**Folding chair for events and halls**

**Who needs it and why**
- Hire firms, schools and halls buy chairs by the hundred. They set them out in rows or at tables, then clear them away the same night.
- Handling, storage and repairs cost these buyers more than the chair does.

**Goals**
- One person opens or folds it in one movement, with 40 N or less at the seat's front edge.
- It stays folded while carried.
- A broken seat or back can be changed with hand tools.
- Stacked chairs do not mark one another, and the chair does not mark a hall floor.

**Targets**
- Seat 400 to 500 mm above the floor, for tables 740 mm high.
- Seat at least 350 mm wide and 350 mm deep.
- Rows set at 500 mm centres, so the whole open chair must be narrower than that.
- Forty folded chairs, laid flat, in a stack no higher than 2.2 m.
- 3.2 kg, so that a crew member can carry four.
- Carries 1,100 N on the middle of the seat together with 330 N square to the backrest, with no lasting bend.

**Environment**
- Indoors and outdoors, in sun and rain. Chairs are wiped down between hires.

**Volume and cost**
- 200,000 a year.
- Works cost of 10 euros or less, packed.

**Our shop and suppliers**
- We are a contract-furniture maker with machining, welding, sheet and tube working, woodworking, upholstery and finishing. Outside suppliers cover castings, extrusions, plating, all the usual plastics processes and standard hardware.

**Design reasoning**

**What the stack and the row allow**

Forty chairs in 2.2 m leave about 54 mm a chair, if one folded chair is about 80 mm thick: (2,200 − 80)/39. That decides the layout. A seat shell stiff enough to sit on is about 37 mm deep from skirt to rim. Folded on top of a 19 mm tube frame it needs 56 mm, which is too much. The seat therefore has to fold into the frame's own plane, between the tubes.

So one inverted U of tube runs from the front feet to the top of the back. Its legs are 426 mm apart on their axes. A narrower U crosses inside it and forms the rear legs, and the seat hangs between the front tubes. The seat is 398 mm wide with 4.7 mm to the tube at each side. Over the feet the chair is 454 mm, which suits 500 mm rows.

**Folding without a latch**

The seat turns on two pivots on the front tubes, 503 mm up the leg. The rear frame turns on two more at 339 mm. If the rear frame's crossbar were also pinned to the seat, the three would make a rigid triangle. One cure is a pair of links, which adds four more joints to rivet. I prefer to let the crossbar slide in a slot under the seat, since the bar is there anyway. It travels 200 mm. The rear frame swings 70° and the seat 119.5°.

Open, the bar meets a stop at the front of the slot. The sitter's weight tries to spread the legs and so presses the bar harder into the stop, and no latch is needed.

**Where the weight goes**

The front legs stand at 57° and the rear feet land 409 mm behind the front ones. With 1,100 N on the middle of the seat, the rear feet carry 543 N. Moments about the leg pivots give the thrust on the stop: (543 × 224 + 232 × 133)/119.7 = 1,270 N, where 232 N is the seat's weight on the bar.

Leaning back is worse. 330 N on the backrest, 873 mm up the frame, brings the rear feet to 1,257 N and leaves the front feet only about 23 N. That is close to tipping backwards: stability has to be tested, and the rear feet must land further back if the chair tips. The thrust rises to about 1,860 N. Each rear leg then sees (628 × 224 − 138 × 298) Nmm at its pivot, where 138 N is floor friction.

For the frames I take S355 tube, 19.05 × 1.5. The drilled section has a modulus of 329 mm³, so that moment gives 303 MPa, and direct compression adds 8. Yield is 355. A 1.2 mm wall would save 0.4 kg, but with a modulus of 277 mm³ it would see 359 MPa and 10 more. A 22 × 1.2 tube would save only 0.1 kg, and its thicker crossbar would deepen the slot under the seat and raise the stack. The mass and load targets pull against each other, and for safety the load must win.

The rear legs have a knee 235 mm below the pivot. Straight legs would leave the folded feet 51 mm behind the front frame's plane; the knee brings them to 7 mm. Above the pivot the legs lean inward by 7°. Without that, their outer faces would strike the seat's brackets on folding.

**The stop and the slot**

A stop moulded into the seat, say four ribs 1.7 mm thick with 10 mm of height bearing, would see 1,860/68 = 27 MPa, which is yield for polypropylene. So a stamped S355 plate, 2 mm thick and 110 mm wide, closes the slot from below. A step at its front is the stop, and its flat pan takes the thrust back to deep ribs near the seat pivots. In a 1.21 mm plate I estimate 550 MPa at the edge of the step; 2 mm brings that to 550 × (1.21/2)² = 201 MPa. The bar has 1.2 mm of play before coating. When the seat is lifted, the plate pulls the bar up and the legs close.

**Seat and back**

A plain 400 × 400 panel weighs 1.0 kg in 0.8 mm steel and 0.39 kg in 2.7 mm polypropylene. The plastic also needs no paint and does not scratch its neighbour. At 200,000 a year and a one-minute cycle, one injection mould runs 3,300 hours, so a single cavity serves. Blow moulding would not give the thin ribs and screw bosses. Both shells are UV-stabilised and have all their features in the direction of draw, so the moulds need no slides.

Six deep ribs under the seat carry the load out towards the pivots. In a stack they cradle the seat above, and ribs behind the backrest rest on the pad below. Two forks locate the backrests. The pitch is 50 mm, since at 49 the heads of the guide plate's screws would reach the next seat.

The backrest lies over the hoop from the front, so the sitter pushes it onto the tube and its two screws only hold it there.

**Joints that suit the price**

Braces tie each pair of legs. Welding them means 800,000 joints a year. Instead I press the ends of 15.9 mm tube shut, pierce them and rivet them, and the riveting die closes the flats round the legs so that they cannot turn.

Each seat pivot carries a zinc-plated bracket that screws to the seat from below, so a seat can be changed without drilling out a rivet. A disc spring on each of these rivets presses with 540 N. I estimate its drag at 1.6 Nm for the pair when new and 1.15 Nm when worn, against 0.96 Nm from the seat's weight.

Moulded PA6 saddle washers hold the crossing tubes 5 mm apart. Soft TPE caps go on the feet, each with a steel washer under the tube's end so that the thin tube does not cut through. Rivets, screws, washers and disc springs are bought.

**Putting it together**

Frames and braces are powder coated. The front brace is riveted to the main frame and the rear brace to the rear frame. The rear frame goes inside the main frame with its saddle washers, and the leg rivets are set. Washers, disc springs and brackets follow on the seat rivets. The seat drops on and takes four screws, the guide plate covers the crossbar with eight more, and the backrest takes two. Washers and feet go on last.

**Check against the brief**

- Seat height: met, 448 mm at the middle.
- Seat size: met, 398 × 395 mm.
- Rows: met, 454 mm at the widest point.
- Stack: met on paper, 39 × 50 + 80 = 2,030 mm. The bottom chair carries about 1,700 N on plastic ribs; to be tested.
- Mass: missed, 4.4 kg against 3.2. The two frames alone are 2.4 kg, and a stronger seat will add a little.
- Load: missed, by the seat, and not shown for the crossbar or the backrest. With both loads the rear legs see 311 MPa, and I estimate the crossbar at 280 to 330 MPa and the guide plate at 201 at most, against 355. The seat's ribs may see 28 MPa at their gussets and its rear bracket bosses 40 to 66 at their mouths, against 25 to 30. With the seat load alone the legs have a factor of 1.9. The seat needs stronger rear bosses and more gussets, since the folded crossbar leaves no room for deeper ones; their sizes have to be worked out, and plate and seat load-tested. The crossbar's 330 is too near yield for an estimate, so its bending has to be worked out too, as have the backrest's ribs under their 330 N.
- Folding force: not shown. Seat and springs take about (1.6 + 0.96)/0.270 = 9 N of the 40; the load on the rear feet and the friction in the leg pivots and the slot have to be added, and the whole tested.
- Staying folded: 1.15 Nm worn against 0.96 Nm; to be tested.
- Repair: met. The seat comes off with twelve screws, the back with two.
- Marking: only plastic touches the next chair, and the feet are soft; to be tested.
- Sun and rain: to be tested, above all the coating where the die closes the braces' ends. The dished seat has no drain and must be wiped dry; it needs a hole at its lowest point, which isn't drawn yet.
- Cost: not costed; the packed chair must be priced against the 10 euros before release. Riveted braces, one tube size for both frames and moulds without slides serve it.

One hard case lies outside the stated load. A sitter on the very front edge puts up to 550 × 185/329 = 309 MPa into the front legs, within yield; with a 1.2 mm wall it would be 367. The edge lies about 5 mm behind the front feet, so that weight on it does not tip the chair. A seat 11 mm deeper would put it 6 mm ahead of them, close to tipping.

The seat's stronger bosses, added gussets and drain hole are not in the model below yet, and must be before release. The mass needs your answer by then too: would your crews accept 4.4 kg or more, or should we price aluminium frames?

design.py (build123d, millimetres) builds the pieces and their assembly, and ends with product, the parts list, where each made piece names the folder of its shop programs. Its other words: bodies: what moves as one, the first standing still; joins: how the copies of a body hold; joints: a tree, each at 0 in the pose drawn; holds_by: the pair that keeps a setting, or hand, or load; lifted: off the floor for this move; flexible: thin and springy; stops: copies that meet at the end of a range; loops: pins that close a linkage; order: each copy with the way it comes from, and how far; show: about six seconds of the product at work; set: formed after fitting; along: threaded on before the wire is fixed; seat: steadied by a rider; carries: the load of its use; yearly: how many are made in a year; spec: the ratings, loads, sizes and flows of such a product.

FILE: design.py
"""Folding event chair: two crossed tube frames, a moulded seat and a moulded backrest."""
from functools import cache
from itertools import pairwise
from math import asin, cos, degrees, pi, radians, sin, tan

from build123d import *


SIDES = (-1, 1)
TUBE, TUBE_WALL = 19.05, 1.5  # 3/4 inch
BRACE, BRACE_WALL = 15.875, 0.9  # 5/8 inch, 20 gauge
TUBE_R = TUBE / 2
PIVOT, PIVOT_HOLE, RIVET, RIVET_HOLE = 6, 6.5, 5, 5.3  # shanks
SCREW, SCREW_L, SCREW_PILOT = 4.2, 16, 3.5  # tapping screw ST4.2 (No. 8) and its pilot hole in 1.5 mm steel
SEAT_SCREW, SEAT_PILOT, SEAT_HOLE, SEAT_BOSS = 4.8, 3.8, 5.2, 9.6  # tapping screw ST4.8
WASHER, WASHER_BORE, WASHER_T = 12, 6.4, 1.6  # ISO 7089 M6
DISC, DISC_BORE, DISC_T, DISC_FREE, DISC_FITTED = 18, 6.2, 0.7, 1.25, 0.85  # EN 16983 disc spring, 540 N as fitted
STACK_PITCH = 50  # from one folded chair to the next

# Foot cap; legs are measured from the centre of its ball
FOOT_R, FOOT_MOUTH_R, FOOT_HEIGHT = 14, 11.5, 20
FOOT_BORE, FOOT_SOLE, FOOT_WELL, TUBE_END = 18.7, 4.5, 12, 2  # the tube ends below the centre
FOOT_WASHER, FOOT_WASHER_BORE, FOOT_WASHER_T = 18.6, 7.9, 1.65  # USS 1/4 inch flat washer under the tube's end
FOOT_RIBS, FOOT_RIB_H, FOOT_RIB_R = 8, 0.3, 1  # ribs along the bore that grip the tube

# Main frame: x across, y up the legs, z toward the sitter
LEAN, MAIN_X, HOOP_Y, HOOP_R = 57, 213, 948, 80
BRACE_Y, LEG_PIVOT_Y, SEAT_PIVOT_Y, BACK_SCREW_Y = 164, 339, 503, 846
FRONT_FLAT_X, BRACE_RUN = 188, 1.2 * BRACE
CUP_R, CUP_ANGLE, CUP_BEND_R = TUBE_R + BRACE_WALL, 45, 3  # the front brace's ends reach so far round each side of the leg
VENT, VENT_X = 3, 100  # drain holes in the braces

# Pivot spacer: a saddle washer on each tube, the two flat faces together; z from the tube's axis
SPACER, SPACER_H, SPACER_T, SPACER_BORE, SPACER_DRAFT = 16, 5.5, 2.5, 6.3, 1

# Rear frame: origin on the leg pivots, y toward the crossbar
REAR_X = MAIN_X - TUBE - 2 * SPACER_T
REAR_LEAN, KNEE_Y, KNEE_BEND, WAIST_Y, WAIST_BEND, REAR_R = 45.5, -235, 17.5, 35, 7, 50
SHIN = (LEG_PIVOT_Y * sin(radians(LEAN)) + KNEE_Y * sin(radians(REAR_LEAN))) / sin(radians(REAR_LEAN + KNEE_BEND))
REAR_BRACE_Y, REAR_BRACE_END, REAR_RIVET_YS = 12, 110, (80, 101)  # up the shin from the foot
REAR_BRACE_X, REAR_BRACE_R, REAR_FLAT = REAR_X - TUBE_R - BRACE / 2, 38, 39

# Seat: origin on the seat pivots, y toward the rear, z square to the skirt's lower edge
SEAT_TILT, SEAT_X, SEAT_FRONT, SEAT_REAR, SKIRT_Z = 3.5, 198.8, -270, 125, -12
SEAT_WAIST_Y, SEAT_TAPER, FRONT_BOW, REAR_BOW, FRONT_CORNER_R, REAR_CORNER_R = -35, 11, 20, 48, 90, 70
SEAT_WALL, SEAT_EDGE_R, SEAT_DRAFT = 2.7, 8, 1.5
SEAT_TOP = [(-290, 6, 2), (-150, 14, 7), (-10, 18, 10), (130, 25, 3)]  # y, height at the sides, depth of the dish
# Ribs, as thick at their edges, and the slot for each pivot rivet's clinch
RIB, RIB_DRAFT, RIB_Z, SIDE_RIB_X, CROSS_RIB_Y = 1.7, 0.5, SKIRT_Z + 1, 160, -70
GUIDE_XS, RUNNER_XS, ARCH_YS = (28, 44), (84, 124), (0, 14, 28, 46, 68, 92)
ARCH_Z, ARCH_XS, GUSSET, CLINCH_SLOT = -42, (85, 155), 7.5, 11

# The crossbar runs in the slot between the seat's runners and the guide plate
BAR_Z, BAR_PLAY = -23, 1.2
RUNNER_Z = BAR_Z + TUBE_R
PIVOT_SPAN, MAIN_TO_SEAT, REAR_TO_SEAT = SEAT_PIVOT_Y - LEG_PIVOT_Y, radians(LEAN + SEAT_TILT), radians(REAR_LEAN - SEAT_TILT)
REACH = (PIVOT_SPAN * sin(MAIN_TO_SEAT) + BAR_Z) / sin(REAR_TO_SEAT)
BAR_Y = -PIVOT_SPAN * cos(MAIN_TO_SEAT) - REACH * cos(REAR_TO_SEAT)
STOP_Y = BAR_Y - TUBE_R

# Folded, the seat lies in the main frame's plane and the rear legs lie in grooves under it
FOLDED_LEAN = degrees(asin(-BAR_Z / REACH))
SEAT_FOLD, LEG_FOLD = 180 - LEAN - SEAT_TILT, 180 - LEAN - REAR_LEAN - FOLDED_LEAN
GROOVE_W, GROOVE_FLANK, GROOVE_R = 16, 20, 8

# Guide plate, in the seat's x and y
PLATE_T, PLATE_W, PLATE_BEND_R, PLATE_CORNER_R, PLATE_EDGE = 2, 110, 2, 5, 10
PLATE_Z = RUNNER_Z - TUBE - BAR_PLAY
HANG_HOLE, HANG_Y = 6, -4
BEADS, BEAD_PITCH, BEAD_Y, BEAD_L, BEAD_W, BEAD_H = 5, 19, -112, 190, 4, 2
GUIDE_YS = (STOP_Y - 14, ARCH_YS[1])
GUIDE_SCREWS = [(side * x, y, z) for y, z in zip(GUIDE_YS, (RUNNER_Z, PLATE_Z)) for side in SIDES for x in GUIDE_XS]

# Seat bracket: an angle that hangs on the pivot rivet and carries the seat
BRACKET_T, BRACKET_L, BRACKET_W, BRACKET_BEND_R, FLOOR_CORNER_R = 1.52, 42, 14, 0.8, 2
BRACKET_TOP, BRACKET_TOP_L, BRACKET_KNEE, BRACKET_CORNER_R, FLOOR_Z = 10, 14, -5, 6, SKIRT_Z + BRACKET_T
BRACKET_X = MAIN_X - TUBE_R - WASHER_T - DISC_FITTED
LUG_INSET, LUG_Y = 8.5, ARCH_YS[1]
LUG_X = BRACKET_X - LUG_INSET
BRACKET_SCREWS = [(side * LUG_X, end * LUG_Y, FLOOR_Z) for side in SIDES for end in SIDES]

# Backrest, in the main frame's axes
BACK_WALL, BACK_REAR_Z, RIM_PLAY, VALLEY_R, BACK_HOLE = 2.5, -6, 1, 5, 5
BACK_LOW_Y, BACK_LOW_R, BACK_LOW_DRAFT, BACK_LOW_EDGE_R = 786, 2400, 8, 3.5
PAD_INSET, PAD_DRAFT, PAD_EDGE_R = 9, 14, 6
PAD_FACE = [(BACK_LOW_Y - 20, 44, 35), (HOOP_Y + 10, 38, 7)]  # y, height at the sides, depth of the hollow
BLOCK_Y, BLOCK_L, BLOCK_W, BLOCK_Z, FENCE_Z, FENCE_T = BACK_SCREW_Y - 3, 28, 15, 13.5, 22, 2.5
NUB_X, NUB_W, NUB_H = 130, 4, 2
BACK_RIB, BACK_RIB_Z, BACK_RIB_YS = 1.4, -20, (808, 830, 860)
FORK_X, FORK_W, FORK_REACH = 201.3, 18, 5

# What each rivet passes through
LEG_GRIP, BRACE_GRIP = 2 * (TUBE + SPACER_T), TUBE + 2 * BRACE_WALL
SEAT_GRIP = TUBE + WASHER_T + DISC_FITTED + BRACKET_T

UP = (Align.CENTER, Align.CENTER, Align.MIN)
DOWN = (Align.CENTER, Align.CENTER, Align.MAX)


def u_shape(leg):
    """The corners of a U, from those of its right leg, listed from the open end."""
    return [Vector(x, y, z) for x, y, z in leg] + [Vector(-x, y, z) for x, y, z in reversed(leg)]


def hoop(end_y):
    return u_shape([(MAIN_X, end_y, 0), (MAIN_X, HOOP_Y, 0)])


def rear_brace_path(end_y):
    return u_shape([(REAR_BRACE_X, end_y, 0), (REAR_BRACE_X, REAR_BRACE_Y, 0)])


SHIN_PLACE = Pos(0, KNEE_Y) * Rot(-KNEE_BEND, 0, 0) * Pos(0, -SHIN)
MAIN_PATH = hoop(-TUBE_END)
REAR_PATH = u_shape([(SHIN_PLACE * Pos(REAR_X, -TUBE_END)).position, (REAR_X, KNEE_Y, 0), (REAR_X, WAIST_Y, 0),
                     (REAR_X - (REACH - WAIST_Y) * tan(radians(WAIST_BEND)), REACH, 0)])


def bent_tube(corners, radius, diameter, wall):
    with BuildPart() as tube:
        with BuildLine() as path:
            FilletPolyline(corners, radius=radius)
        with BuildSketch(Plane(corners[0], z_dir=corners[1] - corners[0])):
            Circle(diameter / 2)
            Circle(diameter / 2 - wall, mode=Mode.SUBTRACT)
        sweep(path=path.line)
    return tube.part


def make_main_frame():
    with BuildPart() as frame:
        add(bent_tube(MAIN_PATH, HOOP_R, TUBE, TUBE_WALL))
        with Locations([Pos(0, y) * Rot(0, 90, 0) for y in (LEG_PIVOT_Y, SEAT_PIVOT_Y)]):
            Hole(PIVOT_HOLE / 2)
        with Locations([(side * MAIN_X, BRACE_Y) for side in SIDES]):
            Hole(RIVET_HOLE / 2)
        with Locations([(side * MAIN_X, BACK_SCREW_Y) for side in SIDES]):
            Cylinder(SCREW_PILOT / 2, TUBE, align=UP, mode=Mode.SUBTRACT)
    return frame.part


def make_rear_frame():
    with BuildPart() as frame:
        add(bent_tube(REAR_PATH, REAR_R, TUBE, TUBE_WALL))
        with Locations(Rot(0, 90, 0)):
            Hole(PIVOT_HOLE / 2)
        with Locations([SHIN_PLACE * Pos(0, y) * Rot(0, 90, 0) for y in REAR_RIVET_YS]):
            Hole(RIVET_HOLE / 2)
    return frame.part


def pressed_end(tab, curled=False):
    """A brace's end, along z from where it is still round, pressed shut flush with its +x side.
    The flat follows the line tab; if curled, its edges wrap round a leg that lies along it."""
    half, shut = pi * (BRACE - BRACE_WALL) / 4 - BRACE_WALL / 2, Plane((BRACE / 2 - BRACE_WALL, 0, BRACE_RUN))

    def ring(radius):
        return Wire([Edge.make_circle(radius, Plane.XY, *arc) for arc in pairwise((-80, 80, 100, 260, 280))])

    def at(x, y):
        return Vector(CUP_R, 0) + Vector(x - CUP_R, 0).rotate(Axis.Z, -degrees(y / CUP_R)) if curled else Vector(x, y)

    def lips(r):
        edges = []
        for s in (1, -1):
            start, corner = at(s * r, -s * half), at(s * r, s * half)
            edges.append(Edge.make_three_point_arc(start, at(s * r, 0), corner) if curled else Edge.make_line(start, corner))
            edges.append(Edge.make_three_point_arc(corner, at(0, s * (half + 0.9 * r)), at(-s * r, s * half)))
        return shut * Wire(edges)

    with BuildPart() as end:
        add(Solid.make_loft([ring(BRACE / 2), lips(BRACE_WALL)], ruled=True))
        add(Solid.make_loft([ring(BRACE / 2 - BRACE_WALL), lips(0.05)], ruled=True), mode=Mode.SUBTRACT)
        sweep(Face(lips(BRACE_WALL)), shut * tab)
    return end.part


def flat(length):
    return Edge.make_line((0, 0, 0), (0, 0, length))


def cup():
    """The middle line of the front brace's flat: it rises to the leg's inner side, and wraps round its back."""
    leg, start = MAIN_X - FRONT_FLAT_X, 2 * (CUP_R + CUP_BEND_R) * sin(radians(CUP_ANGLE))
    with BuildLine(Plane.ZX) as line:
        end = Line((0, 0), (leg - start, 0))
        for radius, angle in ((CUP_R, -CUP_ANGLE), (CUP_BEND_R, 2 * CUP_ANGLE), (CUP_R, -2 * CUP_ANGLE)):
            end = JernArc(end @ 1, end % 1, radius, angle)
    return line.wire()


def make_front_brace(tab=None):
    tab, round_x = tab or cup(), FRONT_FLAT_X - BRACE_RUN
    with BuildPart() as brace:
        with BuildSketch(Plane.YZ):
            Circle(BRACE / 2)
            Circle(BRACE / 2 - BRACE_WALL, mode=Mode.SUBTRACT)
        extrude(amount=round_x, both=True)
        with Locations([Plane((side * round_x, 0, 0), (0, 0, -1), (side, 0, 0)).location for side in SIDES]):
            add(pressed_end(tab))
        with Locations([(side * (FRONT_FLAT_X + tab.position_at(1 - CUP_R * radians(CUP_ANGLE) / tab.length).Z), 0) for side in SIDES]):
            Hole(RIVET_HOLE / 2)
        with Locations([(side * VENT_X, 0) for side in SIDES]):
            Cylinder(VENT / 2, BRACE, align=DOWN, mode=Mode.SUBTRACT)
    return brace.part


def make_rear_brace(curled=True):
    round_y = REAR_BRACE_END - REAR_FLAT - BRACE_RUN
    with BuildPart() as brace:
        add(bent_tube(rear_brace_path(round_y), REAR_BRACE_R, BRACE, BRACE_WALL))
        with Locations([Plane((side * REAR_BRACE_X, round_y, 0), (side, 0, 0), (0, 1, 0)).location for side in SIDES]):
            add(pressed_end(flat(REAR_FLAT), curled))
        with Locations([Pos(0, y) * Rot(0, 90, 0) for y in REAR_RIVET_YS]):
            Hole(RIVET_HOLE / 2)
        with Locations([(side * VENT_X, REAR_BRACE_Y) for side in SIDES]):
            Cylinder(VENT / 2, BRACE, rotation=(90, 0, 0), align=UP, mode=Mode.SUBTRACT)
    return brace.part


def make_pivot_spacer():
    with BuildPart() as spacer:
        with BuildSketch(Plane.XY.offset(TUBE_R + SPACER_T)):
            Circle(SPACER / 2)
            Circle(SPACER_BORE / 2, mode=Mode.SUBTRACT)
        extrude(amount=-SPACER_H, taper=SPACER_DRAFT)
        Cylinder(TUBE_R, TUBE, rotation=(90, 0, 0), mode=Mode.SUBTRACT)
    return spacer.part


def above(rows, drop, half_width):
    """All that lies above a face which is hollowed across x; rows of (y, height at the sides, depth)."""
    with BuildPart() as air:
        for y, z, depth in rows:
            left, right = (-half_width, z - drop), (half_width, z - drop)
            with BuildSketch(Plane.XZ.offset(-y)):
                with BuildLine():
                    Bezier(left, (0, z - drop - 2 * depth), right)
                    Polyline(right, (half_width, 80), (-half_width, 80), left)
                make_face()
        loft()
    return air.part


@cache
def seat_body(inset, lower=0):
    """The seat as a solid, less inset on its top and sides, and reaching lower than the skirt."""
    x, front_y, rear_y = SEAT_X - inset, SEAT_FRONT + inset, SEAT_REAR - inset
    front, rear = (x - SEAT_TAPER, front_y + FRONT_BOW), (x, rear_y - REAR_BOW)
    with BuildPart() as body:
        with BuildSketch(Plane.XY.offset(SKIRT_Z - lower)) as plan:
            with BuildLine():
                side = Line(rear, (x, SEAT_WAIST_Y))
                TangentArc(side @ 1, front, tangent=side % 1)
                mirror(about=Plane.YZ)
                ThreePointArc(front, (0, front_y), (-front[0], front[1]))
                ThreePointArc(rear, (0, rear_y), (-rear[0], rear[1]))
            make_face()
            fillet(plan.vertices().group_by(Axis.Y)[0], FRONT_CORNER_R - inset)
            fillet(plan.vertices().group_by(Axis.Y)[-1], REAR_CORNER_R - inset)
        extrude(amount=50 + lower, dir=(0, 0, 1))
        draft(body.faces().sort_by(Axis.Z)[1:-1], Plane.XY.offset(SKIRT_Z), SEAT_DRAFT)
        add(above(SEAT_TOP, inset, SEAT_X + 5), mode=Mode.SUBTRACT)
        fillet(body.faces().filter_by(GeomType.BSPLINE)[0].edges(), SEAT_EDGE_R - inset)
    return body.part


def rib(start, end, bottom, thickness=RIB):
    """A drafted wall between two points of the plan, from its edge up into a shell."""
    run, middle = Vector(end) - Vector(start), (Vector(end) + Vector(start)) / 2
    base = Plane((middle.X, middle.Y, bottom), x_dir=run, z_dir=(0, 0, 1))
    with BuildPart(base) as wall:
        Box(run.length, thickness, 45 - bottom, align=UP)
        draft(wall.faces().filter_by(Axis.Z, reverse=True), base, -RIB_DRAFT)
    return wall.part


def arches():
    """The deep cross ribs that carry the sitter out to the pivots. In a stack they cradle the next chair's seat."""
    (inner, outer), plate_end = ARCH_XS, GUIDE_YS[1] + PLATE_EDGE + 1.5
    with BuildPart() as ribs:
        add([rib((-SEAT_X, y), (SEAT_X, y), ARCH_Z) for y in ARCH_YS])
        with BuildSketch(Plane.XZ):
            Polygon((inner, ARCH_Z), (SEAT_X, ARCH_Z), (SEAT_X, RIB_Z), (outer, RIB_Z), align=None)
            mirror(about=Plane.YZ)
        extrude(amount=SEAT_REAR, both=True, mode=Mode.SUBTRACT)
        add(above(SEAT_TOP, STACK_PITCH, SEAT_X + 5), mode=Mode.INTERSECT)
        # A shallow bed for the guide plate
        with BuildSketch(Plane.XZ.offset(-plate_end).shift_origin((0, plate_end, PLATE_Z))):
            Trapezoid(PLATE_W + 61, 10, 20, align=(Align.CENTER, Align.MAX))
        extrude(amount=-BAR_Y, mode=Mode.SUBTRACT)
    return ribs.part


def web(x):
    """A runner through the guide plate's bosses, deepened between the arches to take the plate's pull."""
    first, _, third, _, fifth, _ = ARCH_YS
    with BuildPart() as wall:
        with BuildSketch(Plane.YZ):
            Polygon((SEAT_FRONT, RUNNER_Z), (first - GUSSET, RUNNER_Z), (first, RUNNER_Z - GUSSET), (first, PLATE_Z), (third, PLATE_Z),
                    (fifth, RUNNER_Z), (fifth, 30), (SEAT_FRONT, 30), align=None)
        extrude(amount=SEAT_X, both=True)
        add(rib((x, SEAT_FRONT), (x, fifth), PLATE_Z), mode=Mode.INTERSECT)
    return wall.part


@cache
def seat_ribs():
    with BuildPart() as ribs:
        add(arches())
        add([rib((-SEAT_X, y), (SEAT_X, y), RIB_Z) for y in (GUIDE_YS[0], CROSS_RIB_Y, -LUG_Y)])
        for side in SIDES:
            # The runners bear on the crossbar
            add([web(side * x) for x in GUIDE_XS])
            add([rib((side * x, SEAT_FRONT), (side * x, SEAT_REAR), RUNNER_Z) for x in RUNNER_XS])
            add(rib((side * SIDE_RIB_X, GUIDE_YS[0]), (side * SIDE_RIB_X, -LUG_Y), RIB_Z))
            add(rib((side * (LUG_X - 3), -LUG_Y), (side * (LUG_X - 3), LUG_Y), FLOOR_Z))
        add(rib((0, ARCH_YS[3]), (0, SEAT_REAR), RIB_Z))
        with Locations(GUIDE_SCREWS + BRACKET_SCREWS):
            Cone(SEAT_BOSS / 2, SEAT_BOSS / 2 + 0.45, 50, align=UP)
            Cone(SEAT_PILOT / 2, SEAT_PILOT / 2 - 0.2, 50, align=UP, mode=Mode.SUBTRACT)
        add(seat_body(SEAT_WALL / 2, 35), mode=Mode.INTERSECT)
    return ribs.part


@cache
def seat_reliefs():
    """The grooves that the folded rear legs lie in, the slots that go over the pivot rivets' clinches, and the beds of the brackets."""
    folded, depth = Pos(0, PIVOT_SPAN) * Rot(180 + FOLDED_LEAN, 0, 0), 20
    with BuildPart() as reliefs:
        with BuildLine() as path:
            FilletPolyline([(folded * Pos(corner)).position for corner in ((REAR_X, 0, 0), *REAR_PATH[2:4], (RUNNER_XS[-1] - 2, REACH, 0))], radius=REAR_R)
        with BuildSketch(Plane(path.line @ 0, (1, 0, 0), path.line % 0)) as section:
            with Locations((0, TUBE_R)):
                Trapezoid(GROOVE_W + 2 * depth * tan(radians(GROOVE_FLANK)), depth, 90 - GROOVE_FLANK, align=(Align.CENTER, Align.MAX))
            fillet(section.vertices().group_by(Axis.Y)[-1], GROOVE_R)
        sweep(path=path.line)
        with BuildSketch(Plane.YZ.offset(LUG_X)) as slot:
            with Locations((0, SKIRT_Z)):
                Trapezoid(CLINCH_SLOT + 1.5, CLINCH_SLOT / 2 - SKIRT_Z, 87, align=(Align.CENTER, Align.MIN))
            fillet(slot.vertices().group_by(Axis.Y)[-1], CLINCH_SLOT / 2 - 0.5)
        extrude(amount=LUG_INSET)
        with BuildSketch(Plane((BRACKET_X, 0, SKIRT_Z))):
            Rectangle(2 * BRACKET_W + 2, BRACKET_L + 0.6)
        extrude(amount=BRACKET_T, taper=5)
        mirror(about=Plane.YZ)
    return reliefs.part


def make_seat():
    with BuildPart() as seat:
        add(seat_body(0))
        add(seat_body(SEAT_WALL, 1), mode=Mode.SUBTRACT)
        add(seat_ribs())
        add(seat_reliefs(), mode=Mode.SUBTRACT)
    return seat.part


def bead(lift):
    """A stiffening bead of the guide plate, with its crest down and walls at 45 degrees."""
    with BuildPart() as form:
        with BuildSketch(Plane.XY.offset(lift - BEAD_H)):
            SlotOverall(BEAD_L, BEAD_W, rotation=90)
        extrude(amount=BEAD_H, taper=-45)
    return form.part


def make_guide_plate():
    """Its step stops the crossbar, and its flat pan ties that stop to the seat's arches."""
    t, front, rear = PLATE_T, GUIDE_YS[0] - PLATE_EDGE, GUIDE_YS[1] + PLATE_EDGE
    with BuildPart() as plate:
        with BuildSketch(Plane.YZ) as section:
            upper = [(rear, PLATE_Z), (STOP_Y, PLATE_Z), (STOP_Y, RUNNER_Z), (front, RUNNER_Z)]
            lower = [(front, RUNNER_Z - t), (STOP_Y - t, RUNNER_Z - t), (STOP_Y - t, PLATE_Z - t), (rear, PLATE_Z - t)]
            Polygon(*upper, *lower, align=None)
            for corners, radius in (((upper[1], lower[1]), PLATE_BEND_R), ((upper[2], lower[2]), PLATE_BEND_R + t)):
                fillet([section.vertices().sort_by_distance(corner)[0] for corner in corners], radius)
        extrude(amount=PLATE_W / 2, both=True)
        ends = plate.edges().filter_by(Axis.Z).group_by(Axis.Y)
        fillet(ends[0] + ends[-1], PLATE_CORNER_R)
        with Locations((0, BEAD_Y, PLATE_Z - t)), GridLocations(BEAD_PITCH, 0, BEADS, 1):
            add(bead(0))
            add(bead(t), mode=Mode.SUBTRACT)
        with Locations(GUIDE_SCREWS):
            Hole(SEAT_HOLE / 2)
        with Locations((0, HANG_Y)):
            Hole(HANG_HOLE / 2)
    return plate.part

def make_seat_bracket():
    """Origin on the pivot's axis, in the outer face."""
    with BuildPart() as bracket:
        with BuildSketch(Plane.XZ):
            for inset, mode in ((0, Mode.ADD), (BRACKET_T, Mode.SUBTRACT)):
                with Locations((-inset, SKIRT_Z + inset)):
                    RectangleRounded(40, 40, BRACKET_BEND_R + BRACKET_T - inset, align=(Align.MAX, Align.MIN), mode=mode)
            with Locations((0, BRACKET_TOP)):
                Rectangle(BRACKET_W, 40, align=Align.MAX, mode=Mode.INTERSECT)
        extrude(amount=BRACKET_L / 2, both=True)
        top = bracket.edges().filter_by(Axis.X).group_by(Axis.Z)[-1]
        chamfer(top, (BRACKET_L - BRACKET_TOP_L) / 2, BRACKET_TOP - BRACKET_KNEE, reference=bracket.faces().sort_by(Axis.Z)[-1])
        fillet(bracket.edges().filter_by(Axis.X).filter_by_position(Axis.Z, BRACKET_KNEE - 1, BRACKET_TOP + 1), BRACKET_CORNER_R)
        fillet(bracket.edges().filter_by(Axis.Z).group_by(Axis.X)[0], FLOOR_CORNER_R)
        with Locations(Rot(0, 90, 0)):
            Hole(PIVOT_HOLE / 2)
        with Locations([(-LUG_INSET, end * LUG_Y) for end in SIDES]):
            Hole(SEAT_HOLE / 2)
    return bracket.part

@cache
def back_body(inset):
    """The backrest as a solid, less inset on its face, rim and lower edge."""
    crest, start_y, top = TUBE_R + BACK_WALL - inset, BACK_LOW_Y - 10, 50
    pad_side = [(-PAD_INSET - inset / cos(radians(PAD_DRAFT)) - z * tan(radians(PAD_DRAFT)), z) for z in (crest, top)]
    with BuildPart() as body:
        with BuildLine() as path:
            FilletPolyline(hoop(start_y), radius=HOOP_R)
        # The rim lies over the hoop, and sweeps up into the side of the pad
        with BuildSketch(Plane.XZ.offset(-start_y).shift_origin((MAIN_X, start_y, 0))) as section:
            Polygon((-45, BACK_REAR_Z), (crest + RIM_PLAY + 0.2, BACK_REAR_Z), (crest + RIM_PLAY - 0.2, crest), *pad_side, (-45, top), align=None)
            valley, shoulder = section.vertices().group_by(Axis.Y)[1].sort_by(Axis.X)
            fillet(valley, VALLEY_R + inset)
            fillet(section.vertices().sort_by_distance(shoulder)[0], crest)
        sweep(path=path.line)
        with Locations((0, start_y, BACK_REAR_Z)):
            Box(2 * (MAIN_X - 44), HOOP_Y - 44 - start_y, top - BACK_REAR_Z, align=(Align.CENTER, Align.MIN, Align.MIN))
        add(above(PAD_FACE, inset, MAIN_X + 20), mode=Mode.SUBTRACT)
        fillet(body.faces().filter_by(GeomType.BSPLINE)[0].edges().filter_by(lambda e: e.center().Y > start_y + 1), PAD_EDGE_R - inset)
        # The lower edge hangs in a shallow arc
        with Locations((0, BACK_LOW_Y + BACK_LOW_R, BACK_REAR_Z)):
            Cone(BACK_LOW_R - inset, BACK_LOW_R - inset - 60 * tan(radians(BACK_LOW_DRAFT)), 60, align=UP, mode=Mode.INTERSECT)
        lower = body.faces().filter_by(GeomType.CONE).sort_by(Axis.Y)[0]
        fillet(lower.edges().filter_by(lambda e: e.center().Z > BACK_REAR_Z + 1), BACK_LOW_EDGE_R - inset)
    return body.part


@cache
def back_fittings():
    """The two screw blocks and the two nubs that stand on the rim."""
    root_z, crest = 5, TUBE_R + BACK_WALL
    with BuildPart() as fittings:
        # Block: a flat for the screw, fenced on three sides and ribbed to the pad
        with BuildSketch(Plane((MAIN_X, BLOCK_Y, root_z))):
            Rectangle(BLOCK_W, BLOCK_L)
        extrude(amount=FENCE_Z - root_z, taper=1.5)
        with BuildSketch(Plane((MAIN_X + FENCE_T, BLOCK_Y, BLOCK_Z))):
            Rectangle(BLOCK_W, BLOCK_L - 2 * FENCE_T)
        extrude(amount=FENCE_Z, taper=-1.5, mode=Mode.SUBTRACT)
        split(bisect_by=Plane((MAIN_X + BLOCK_W / 2, 0, BLOCK_Z + 0.5), z_dir=(2, 0, 3)), keep=Keep.BOTTOM)
        with BuildSketch(Plane((MAIN_X - BLOCK_W / 2 + 1, BLOCK_Y, root_z))):
            Rectangle(12, FENCE_T, align=(Align.MAX, Align.CENTER))
        extrude(amount=FENCE_Z - root_z - 1, taper=1)
        # Nub across the top of the rim
        with BuildSketch(Plane.YZ.offset(NUB_X).shift_origin((NUB_X, HOOP_Y, 0))) as nub:
            Polygon((-17, root_z), (crest - 1, 0), (crest - 1.5, crest + NUB_H), (-17, crest + 2 * NUB_H), align=None)
            fillet(nub.vertices().group_by(Axis.Y)[-2], 6)
        extrude(amount=NUB_W / 2, both=True, taper=3)
        mirror(about=Plane.YZ)
    return fittings.part


@cache
def tube_exits():
    """The notches in the backrest's lower edge through which the frame passes."""
    half = TUBE_R + RIM_PLAY + 0.4
    with BuildPart() as exits:
        with BuildSketch(Plane.XZ.offset(-BACK_LOW_Y - 20)) as section:
            with Locations([(side * MAIN_X, BACK_REAR_Z) for side in SIDES]):
                Trapezoid(2 * half + 0.6, TUBE_R + 0.7 - BACK_REAR_Z, 88.5, align=(Align.CENTER, Align.MIN))
            fillet(section.vertices().group_by(Axis.Y)[-1], TUBE_R)
        extrude(amount=70)
    return exits.part


def fork():
    """The wall that ends the ribs. In a stack its tip drops between the pad and the block of the chair below, astride the block's rib."""
    tip, low, high = FENCE_Z - 1 - STACK_PITCH - FORK_REACH, BACK_RIB_YS[0] - 3, BACK_RIB_YS[-1] + 6
    with BuildPart() as wall:
        with BuildSketch(Plane.YZ) as outline:
            Polygon((low - 1, 40), (low, BACK_RIB_Z), (BLOCK_Y - FORK_W, BACK_RIB_Z), (BLOCK_Y - FORK_W / 2, tip), (BLOCK_Y + FORK_W / 2, tip),
                    (BLOCK_Y + FORK_W, BACK_RIB_Z), (high, BACK_RIB_Z), (high + 1, 40), align=None)
            with Locations((BLOCK_Y, tip)):
                Trapezoid(FENCE_T + 4, FORK_REACH + 0.5, 73, align=(Align.CENTER, Align.MIN), mode=Mode.SUBTRACT)
            fillet(outline.vertices().group_by(Axis.Y)[0] + outline.vertices().group_by(Axis.Y)[2], 2)
        extrude(amount=MAIN_X, dir=(1, 0, 0))
        add(rib((FORK_X, BACK_LOW_Y), (FORK_X, HOOP_Y), tip), mode=Mode.INTERSECT)
    return wall.part


@cache
def back_ribs():
    """The ribs that carry the sitter's push out to the frame. In a stack their ends rest on the pad of the chair below."""
    with BuildPart() as ribs:
        add([rib((-FORK_X, y), (FORK_X, y), BACK_RIB_Z, BACK_RIB) for y in BACK_RIB_YS])
        add(above(PAD_FACE, STACK_PITCH, MAIN_X + 20), mode=Mode.INTERSECT)
        add([fork(), fork().mirror(Plane.YZ)])
        behind = Pos(0, HOOP_Y, BACK_REAR_Z) * Box(2 * MAIN_X, HOOP_Y, STACK_PITCH, align=DOWN, mode=Mode.PRIVATE)
        add(back_body(BACK_WALL / 2) + behind, mode=Mode.INTERSECT)
    return ribs.part


def make_backrest():
    with BuildPart() as back:
        add(back_body(0))
        add(back_fittings())
        add(back_body(BACK_WALL), mode=Mode.SUBTRACT)
        add(tube_exits(), mode=Mode.SUBTRACT)
        add(back_ribs())
        with Locations([(side * MAIN_X, BACK_SCREW_Y) for side in SIDES]):
            Hole(BACK_HOLE / 2)
    return back.part


def foot_rib():
    with BuildPart() as grip:
        Cylinder(FOOT_RIB_R, FOOT_HEIGHT, align=UP)
        chamfer(grip.edges().sort_by(Axis.Z)[-1], FOOT_RIB_R / 2)
    return grip.part


def make_foot():
    bore, floor = FOOT_BORE / 2, -TUBE_END - FOOT_WASHER_T
    with BuildPart() as foot:
        with BuildSketch(Plane.XZ) as section:
            with BuildLine():
                ball = CenterArc((0, 0), FOOT_R, -90, 90)
                well = TangentArc((0, FOOT_SOLE - FOOT_R), (FOOT_WELL / 2, floor), tangent=(1, 0))
                side = TangentArc(ball @ 1, (FOOT_MOUTH_R, FOOT_HEIGHT), tangent=(0, 1))
                Polyline(side @ 1, (bore + 0.6, FOOT_HEIGHT), (bore, FOOT_HEIGHT - 2), (bore, floor), well @ 1)
                Line(ball @ 0, well @ 0)
            make_face()
            fillet(section.vertices().group_by(Axis.Y)[-1].sort_by(Axis.X)[-1], 0.8)
        revolve()
        with Locations((0, 0, floor)), PolarLocations(bore - FOOT_RIB_H + FOOT_RIB_R, FOOT_RIBS, start_angle=180 / FOOT_RIBS):
            add(foot_rib())
    return foot.part


def make_rivet(diameter, grip):
    """A semi-tubular rivet as set: an oval head, and the hollow tail rolled over."""
    r, head, height, bore, roll = diameter / 2, 0.9 * diameter, 0.4 * diameter, 0.35 * diameter, 0.22 * diameter
    with BuildPart() as rivet:
        with BuildSketch(Plane.XZ):
            with BuildLine():
                TangentArc((0, height), (head, 0), tangent=(1, 0))
                Polyline((head, 0), (r, 0), (r, -grip), (bore + 2 * roll, -grip))
                ThreePointArc((bore + 2 * roll, -grip), (bore + roll, -grip - roll), (bore, -grip))
                Polyline((bore, -grip), (bore, roll - grip), (0, 2 * roll - grip), (0, height))
            make_face()
        revolve()
    return rivet.part


def make_screw(diameter, length):
    """A pan-head tapping screw with a cross recess."""
    height = 0.83 * diameter
    with BuildPart() as screw:
        Cylinder(0.95 * diameter, height, align=UP)
        fillet(screw.edges().sort_by(Axis.Z)[-1], 0.4 * diameter)
        Cylinder(diameter / 2, length, align=DOWN)
        chamfer(screw.edges().sort_by(Axis.Z)[0], 0.35 * diameter)
        with BuildSketch(Plane.XY.offset(height)):
            Rectangle(diameter, 0.2 * diameter)
            Rectangle(0.2 * diameter, diameter)
        extrude(amount=-height / 2, mode=Mode.SUBTRACT)
    return screw.part


def make_washer(diameter, bore, thickness):
    with BuildPart() as washer:
        Cylinder(diameter / 2, thickness, align=UP)
        Hole(bore / 2)
    return washer.part


def make_disc_spring():
    """At its free height, standing on its outer edge."""
    outer, inner = DISC / 2, DISC_BORE / 2
    with BuildPart() as spring:
        with BuildSketch(Plane.XZ):
            Polygon((outer, 0), (outer, DISC_T), (inner, DISC_FREE), (inner, DISC_FREE - DISC_T), align=None)
        revolve()
    return spring.part


def outward(x, y):
    """A place on each side of a frame, left then right, with z pointing away from the chair's middle."""
    return [Pos(side * x, y) * Rot(0, side * 90, 0) for side in SIDES]


MAIN = Pos(0, 0, FOOT_R) * Rot(0, 0, -90) * Rot(LEAN, 0, 0)
REAR = MAIN * Pos(0, LEG_PIVOT_Y) * Rot(180 - LEAN - REAR_LEAN, 0, 0)
SEAT = MAIN * Pos(0, SEAT_PIVOT_Y) * Rot(-LEAN - SEAT_TILT, 0, 0)
SHINS = REAR * SHIN_PLACE
FEET = [leg * Pos(side * x, 0) * Rot(-90, 0, 0) for leg, x in ((MAIN, MAIN_X), (SHINS, REAR_X)) for side in SIDES]

if __name__ == "__main__":
    spacer, bracket, foot, disc = make_pivot_spacer(), make_seat_bracket(), make_foot(), make_disc_spring()
    washer, foot_washer = make_washer(WASHER, WASHER_BORE, WASHER_T), make_washer(FOOT_WASHER, FOOT_WASHER_BORE, FOOT_WASHER_T)
    leg_rivet, seat_rivet, brace_rivet = make_rivet(PIVOT, LEG_GRIP), make_rivet(PIVOT, SEAT_GRIP), make_rivet(RIVET, BRACE_GRIP)
    screw, seat_screw = make_screw(SCREW, SCREW_L), make_screw(SEAT_SCREW, SCREW_L)
    assembly = Compound(children=[
        MAIN * make_main_frame(),  # Main frame-1
        MAIN * Pos(0, BRACE_Y, BRACE / 2 - 2 * BRACE_WALL - TUBE_R) * make_front_brace(),  # Front brace-1
        *[MAIN * Pos(side * MAIN_X, BRACE_Y, TUBE_R) * brace_rivet for side in SIDES],  # Front brace rivet
        *[MAIN * place * Rot(0, 180, 0) * spacer for place in outward(MAIN_X, LEG_PIVOT_Y)],  # Pivot spacer
        *[REAR * place * spacer for place in outward(REAR_X, 0)],  # Pivot spacer
        REAR * make_rear_frame(),  # Rear frame-1
        SHINS * make_rear_brace(),  # Rear brace-1
        *[SHINS * place * brace_rivet for y in REAR_RIVET_YS for place in outward(REAR_X + TUBE_R, y)],  # Rear brace rivet
        *[MAIN * place * leg_rivet for place in outward(MAIN_X + TUBE_R, LEG_PIVOT_Y)],  # Leg rivet
        SEAT * make_seat(),  # Seat-1
        *[SEAT * Pos(side * BRACKET_X, 0) * Rot(0, 0, 90 - side * 90) * bracket for side in SIDES],  # Seat bracket
        *[SEAT * Pos(x, y, z - BRACKET_T) * Rot(180, 0, 0) * seat_screw for x, y, z in BRACKET_SCREWS],  # Bracket screw
        *[SEAT * place * disc for place in outward(BRACKET_X, 0)],  # Disc spring
        *[SEAT * place * washer for place in outward(BRACKET_X + DISC_FITTED, 0)],  # Seat washer
        *[MAIN * place * seat_rivet for place in outward(MAIN_X + TUBE_R, SEAT_PIVOT_Y)],  # Seat rivet
        SEAT * make_guide_plate(),  # Guide plate-1
        *[SEAT * Pos(x, y, z - PLATE_T) * Rot(180, 0, 0) * seat_screw for x, y, z in GUIDE_SCREWS],  # Guide screw
        MAIN * make_backrest(),  # Backrest-1
        *[MAIN * Pos(side * MAIN_X, BACK_SCREW_Y, BLOCK_Z) * screw for side in SIDES],  # Backrest screw
        *[place * foot for place in FEET],  # Foot
        *[place * Pos(0, 0, -TUBE_END - FOOT_WASHER_T) * foot_washer for place in FEET],  # Foot washer
    ])

ACROSS, FRONTWARD, SEAT_UP = Plane(MAIN).x_dir, Plane(MAIN).z_dir, Plane(SEAT).z_dir


def copies(name, count):
    return [f"{name}-{n + 1}" for n in range(count)]


def put(names, way, travel):
    return {"put": names, "from": list(way), "travel": travel}


def each_side(name, travel, count=2):
    """Steps for copies that go in from the left and the right in turn."""
    return [put([copy], SIDES[n % 2] * ACROSS, travel) for n, copy in enumerate(copies(name, count))]


def semi_tubular(diameter, grip, finish):
    return {"bought": f"semi-tubular rivet {diameter}x{round(grip + 0.6 * diameter)}", "material": "cold-heading steel C10C", "finish": finish, "set": True}


PAINT, PLASTIC = "#e6e6e2 paint", "#e6e6e2 plastic"

product = {
    "name": "Folding chair",
    "yearly": 200000,
    "pieces": {
        "Main frame": {"folder": "main_frame", "material": "structural steel S355", "finish": PAINT},
        "Rear frame": {"folder": "rear_frame", "material": "structural steel S355", "finish": PAINT},
        # The riveting die closes the flat ends of each brace round the legs
        "Front brace": {"folder": "front_brace", "material": "mild steel S235", "finish": PAINT, "set": True},
        "Rear brace": {"folder": "rear_brace", "material": "mild steel S235", "finish": PAINT, "set": True},
        "Pivot spacer": {"folder": "pivot_spacer", "material": "PA6", "finish": "grey plastic"},
        "Guide plate": {"folder": "guide_plate", "material": "structural steel S355", "finish": PAINT},
        "Seat bracket": {"folder": "seat_bracket", "material": "steel DC01", "finish": "zinc steel"},
        "Seat": {"folder": "seat", "material": "PP", "finish": PLASTIC},  # both shells UV-stabilised
        "Backrest": {"folder": "backrest", "material": "PP", "finish": PLASTIC},
        "Foot": {"folder": "foot", "material": "TPE", "finish": PLASTIC},
        "Leg rivet": semi_tubular(PIVOT, LEG_GRIP, PAINT),
        "Seat rivet": semi_tubular(PIVOT, SEAT_GRIP, "zinc steel"),
        "Front brace rivet": semi_tubular(RIVET, BRACE_GRIP, PAINT),
        "Rear brace rivet": semi_tubular(RIVET, BRACE_GRIP, PAINT),
        "Seat washer": {"bought": "ISO7089 M6", "finish": "zinc steel"},
        "Disc spring": {"bought": f"disc spring EN 16983 {DISC}x{DISC_BORE}x{DISC_T}", "material": "spring steel", "finish": "zinc steel", "flexible": True},
        "Foot washer": {"bought": "flat washer USS 1/4 inch", "material": "mild steel S235", "finish": "zinc steel"},
        "Guide screw": {"bought": f"TAPPING {SEAT_SCREW}x{SCREW_L}", "finish": "zinc steel"},
        "Bracket screw": {"bought": f"TAPPING {SEAT_SCREW}x{SCREW_L}", "finish": "zinc steel"},
        "Backrest screw": {"bought": f"TAPPING {SCREW}x{SCREW_L}", "finish": "zinc steel"},
    },
    "bodies": {
        "main": ["Main frame-1"],
        "rear": ["Rear frame-1", "Rear brace-1", *copies("Rear brace rivet", 4), "Pivot spacer-3", "Pivot spacer-4", "Foot-3", "Foot-4", "Foot washer-3", "Foot washer-4"],
        "seat": ["Seat-1", "Guide plate-1", *copies("Guide screw", 8), *copies("Seat bracket", 2), *copies("Bracket screw", 4), *copies("Disc spring", 2)],
    },
    "joins": [
        *[[foot, "Main frame-1" if n < 2 else "Rear frame-1", "press"] for n, foot in enumerate(copies("Foot", 4))],
    ],
    # Open, weight and sitter press the crossbar into the guide plate's step. Folded, the disc springs' drag of about 1.6 Nm holds the seat shut
    "joints": [
        {"name": "fold", "type": "hinge", "on": "main", "moves": "seat", "at": SEAT.position, "axis": -ACROSS, "range": [0, SEAT_FOLD], "lifted": True,
         "holds_by": ["Disc spring-1", "Seat washer-1"]},
        {"name": "legs", "type": "hinge", "on": "main", "moves": "rear", "at": REAR.position, "axis": -ACROSS, "range": [0, LEG_FOLD], "lifted": True,
         "holds_by": ["Pivot spacer-1", "Pivot spacer-3"]},
    ],
    "loops": [{"between": ["seat", "rear"], "type": "slot", "at": (REAR * Pos(0, REACH)).position, "axis": ACROSS, "along": Plane(SEAT).y_dir}],
    "stops": [{"joint": "fold", "at": 0, "between": ["Guide plate-1", "Rear frame-1"]},
              {"joint": "fold", "at": SEAT_FOLD, "between": ["Seat-1", "Rear frame-1"]}],
    "order": [
        put(["Main frame-1"], (0, 0, 1), 50),
        put(["Front brace-1"], -FRONTWARD, 40),
        put(copies("Front brace rivet", 2), FRONTWARD, 40),
        put(["Pivot spacer-1"], ACROSS, 30),
        put(["Pivot spacer-2"], -ACROSS, 30),
        {"group": "rear", "steps": [put(["Rear frame-1"], (0, 0, 1), 50), put(["Rear brace-1"], Plane(SHINS).z_dir, 40), *each_side("Rear brace rivet", 50, 4),
                                    put(["Pivot spacer-3"], -ACROSS, 30), put(["Pivot spacer-4"], ACROSS, 30)]},
        put(["@rear"], -Plane(REAR).y_dir, 250),
        *each_side("Leg rivet", 60),
        *[put([f"{name}-{n + 1}"], -side * ACROSS, 30) for name in ("Seat washer", "Disc spring", "Seat bracket") for n, side in enumerate(SIDES)],
        *each_side("Seat rivet", 60),
        put(["Seat-1"], SEAT_UP, 420),
        put(copies("Bracket screw", 4), -SEAT_UP, 30),
        put(["Guide plate-1"], -SEAT_UP, 40),
        put(copies("Guide screw", 8), -SEAT_UP, 30),
        put(["Backrest-1"], FRONTWARD, 40),
        put(copies("Backrest screw", 2), FRONTWARD, 30),
        *[put([f"{name}-{n + 1}"], -Plane(place).z_dir, 40) for name in ("Foot washer", "Foot") for n, place in enumerate(FEET)],
    ],
    "show": [{"move": {"fold": SEAT_FOLD}, "seconds": 2.5}, {"move": {"fold": SEAT_FOLD}, "seconds": 0.5}, {"move": {"fold": 0}, "seconds": 2.5}],
    "carries": [{"on": ["Seat-1"], "newtons": 1100}],
    "spec": {"size": [None, 445, 800], "grams": 3200, "loads": [{"on": "Backrest-1", "newtons": 330, "way": -FRONTWARD}],
             "work": [{"drive": "fold", "by": "hand", "out": "legs", "travel": LEG_FOLD}]},
}
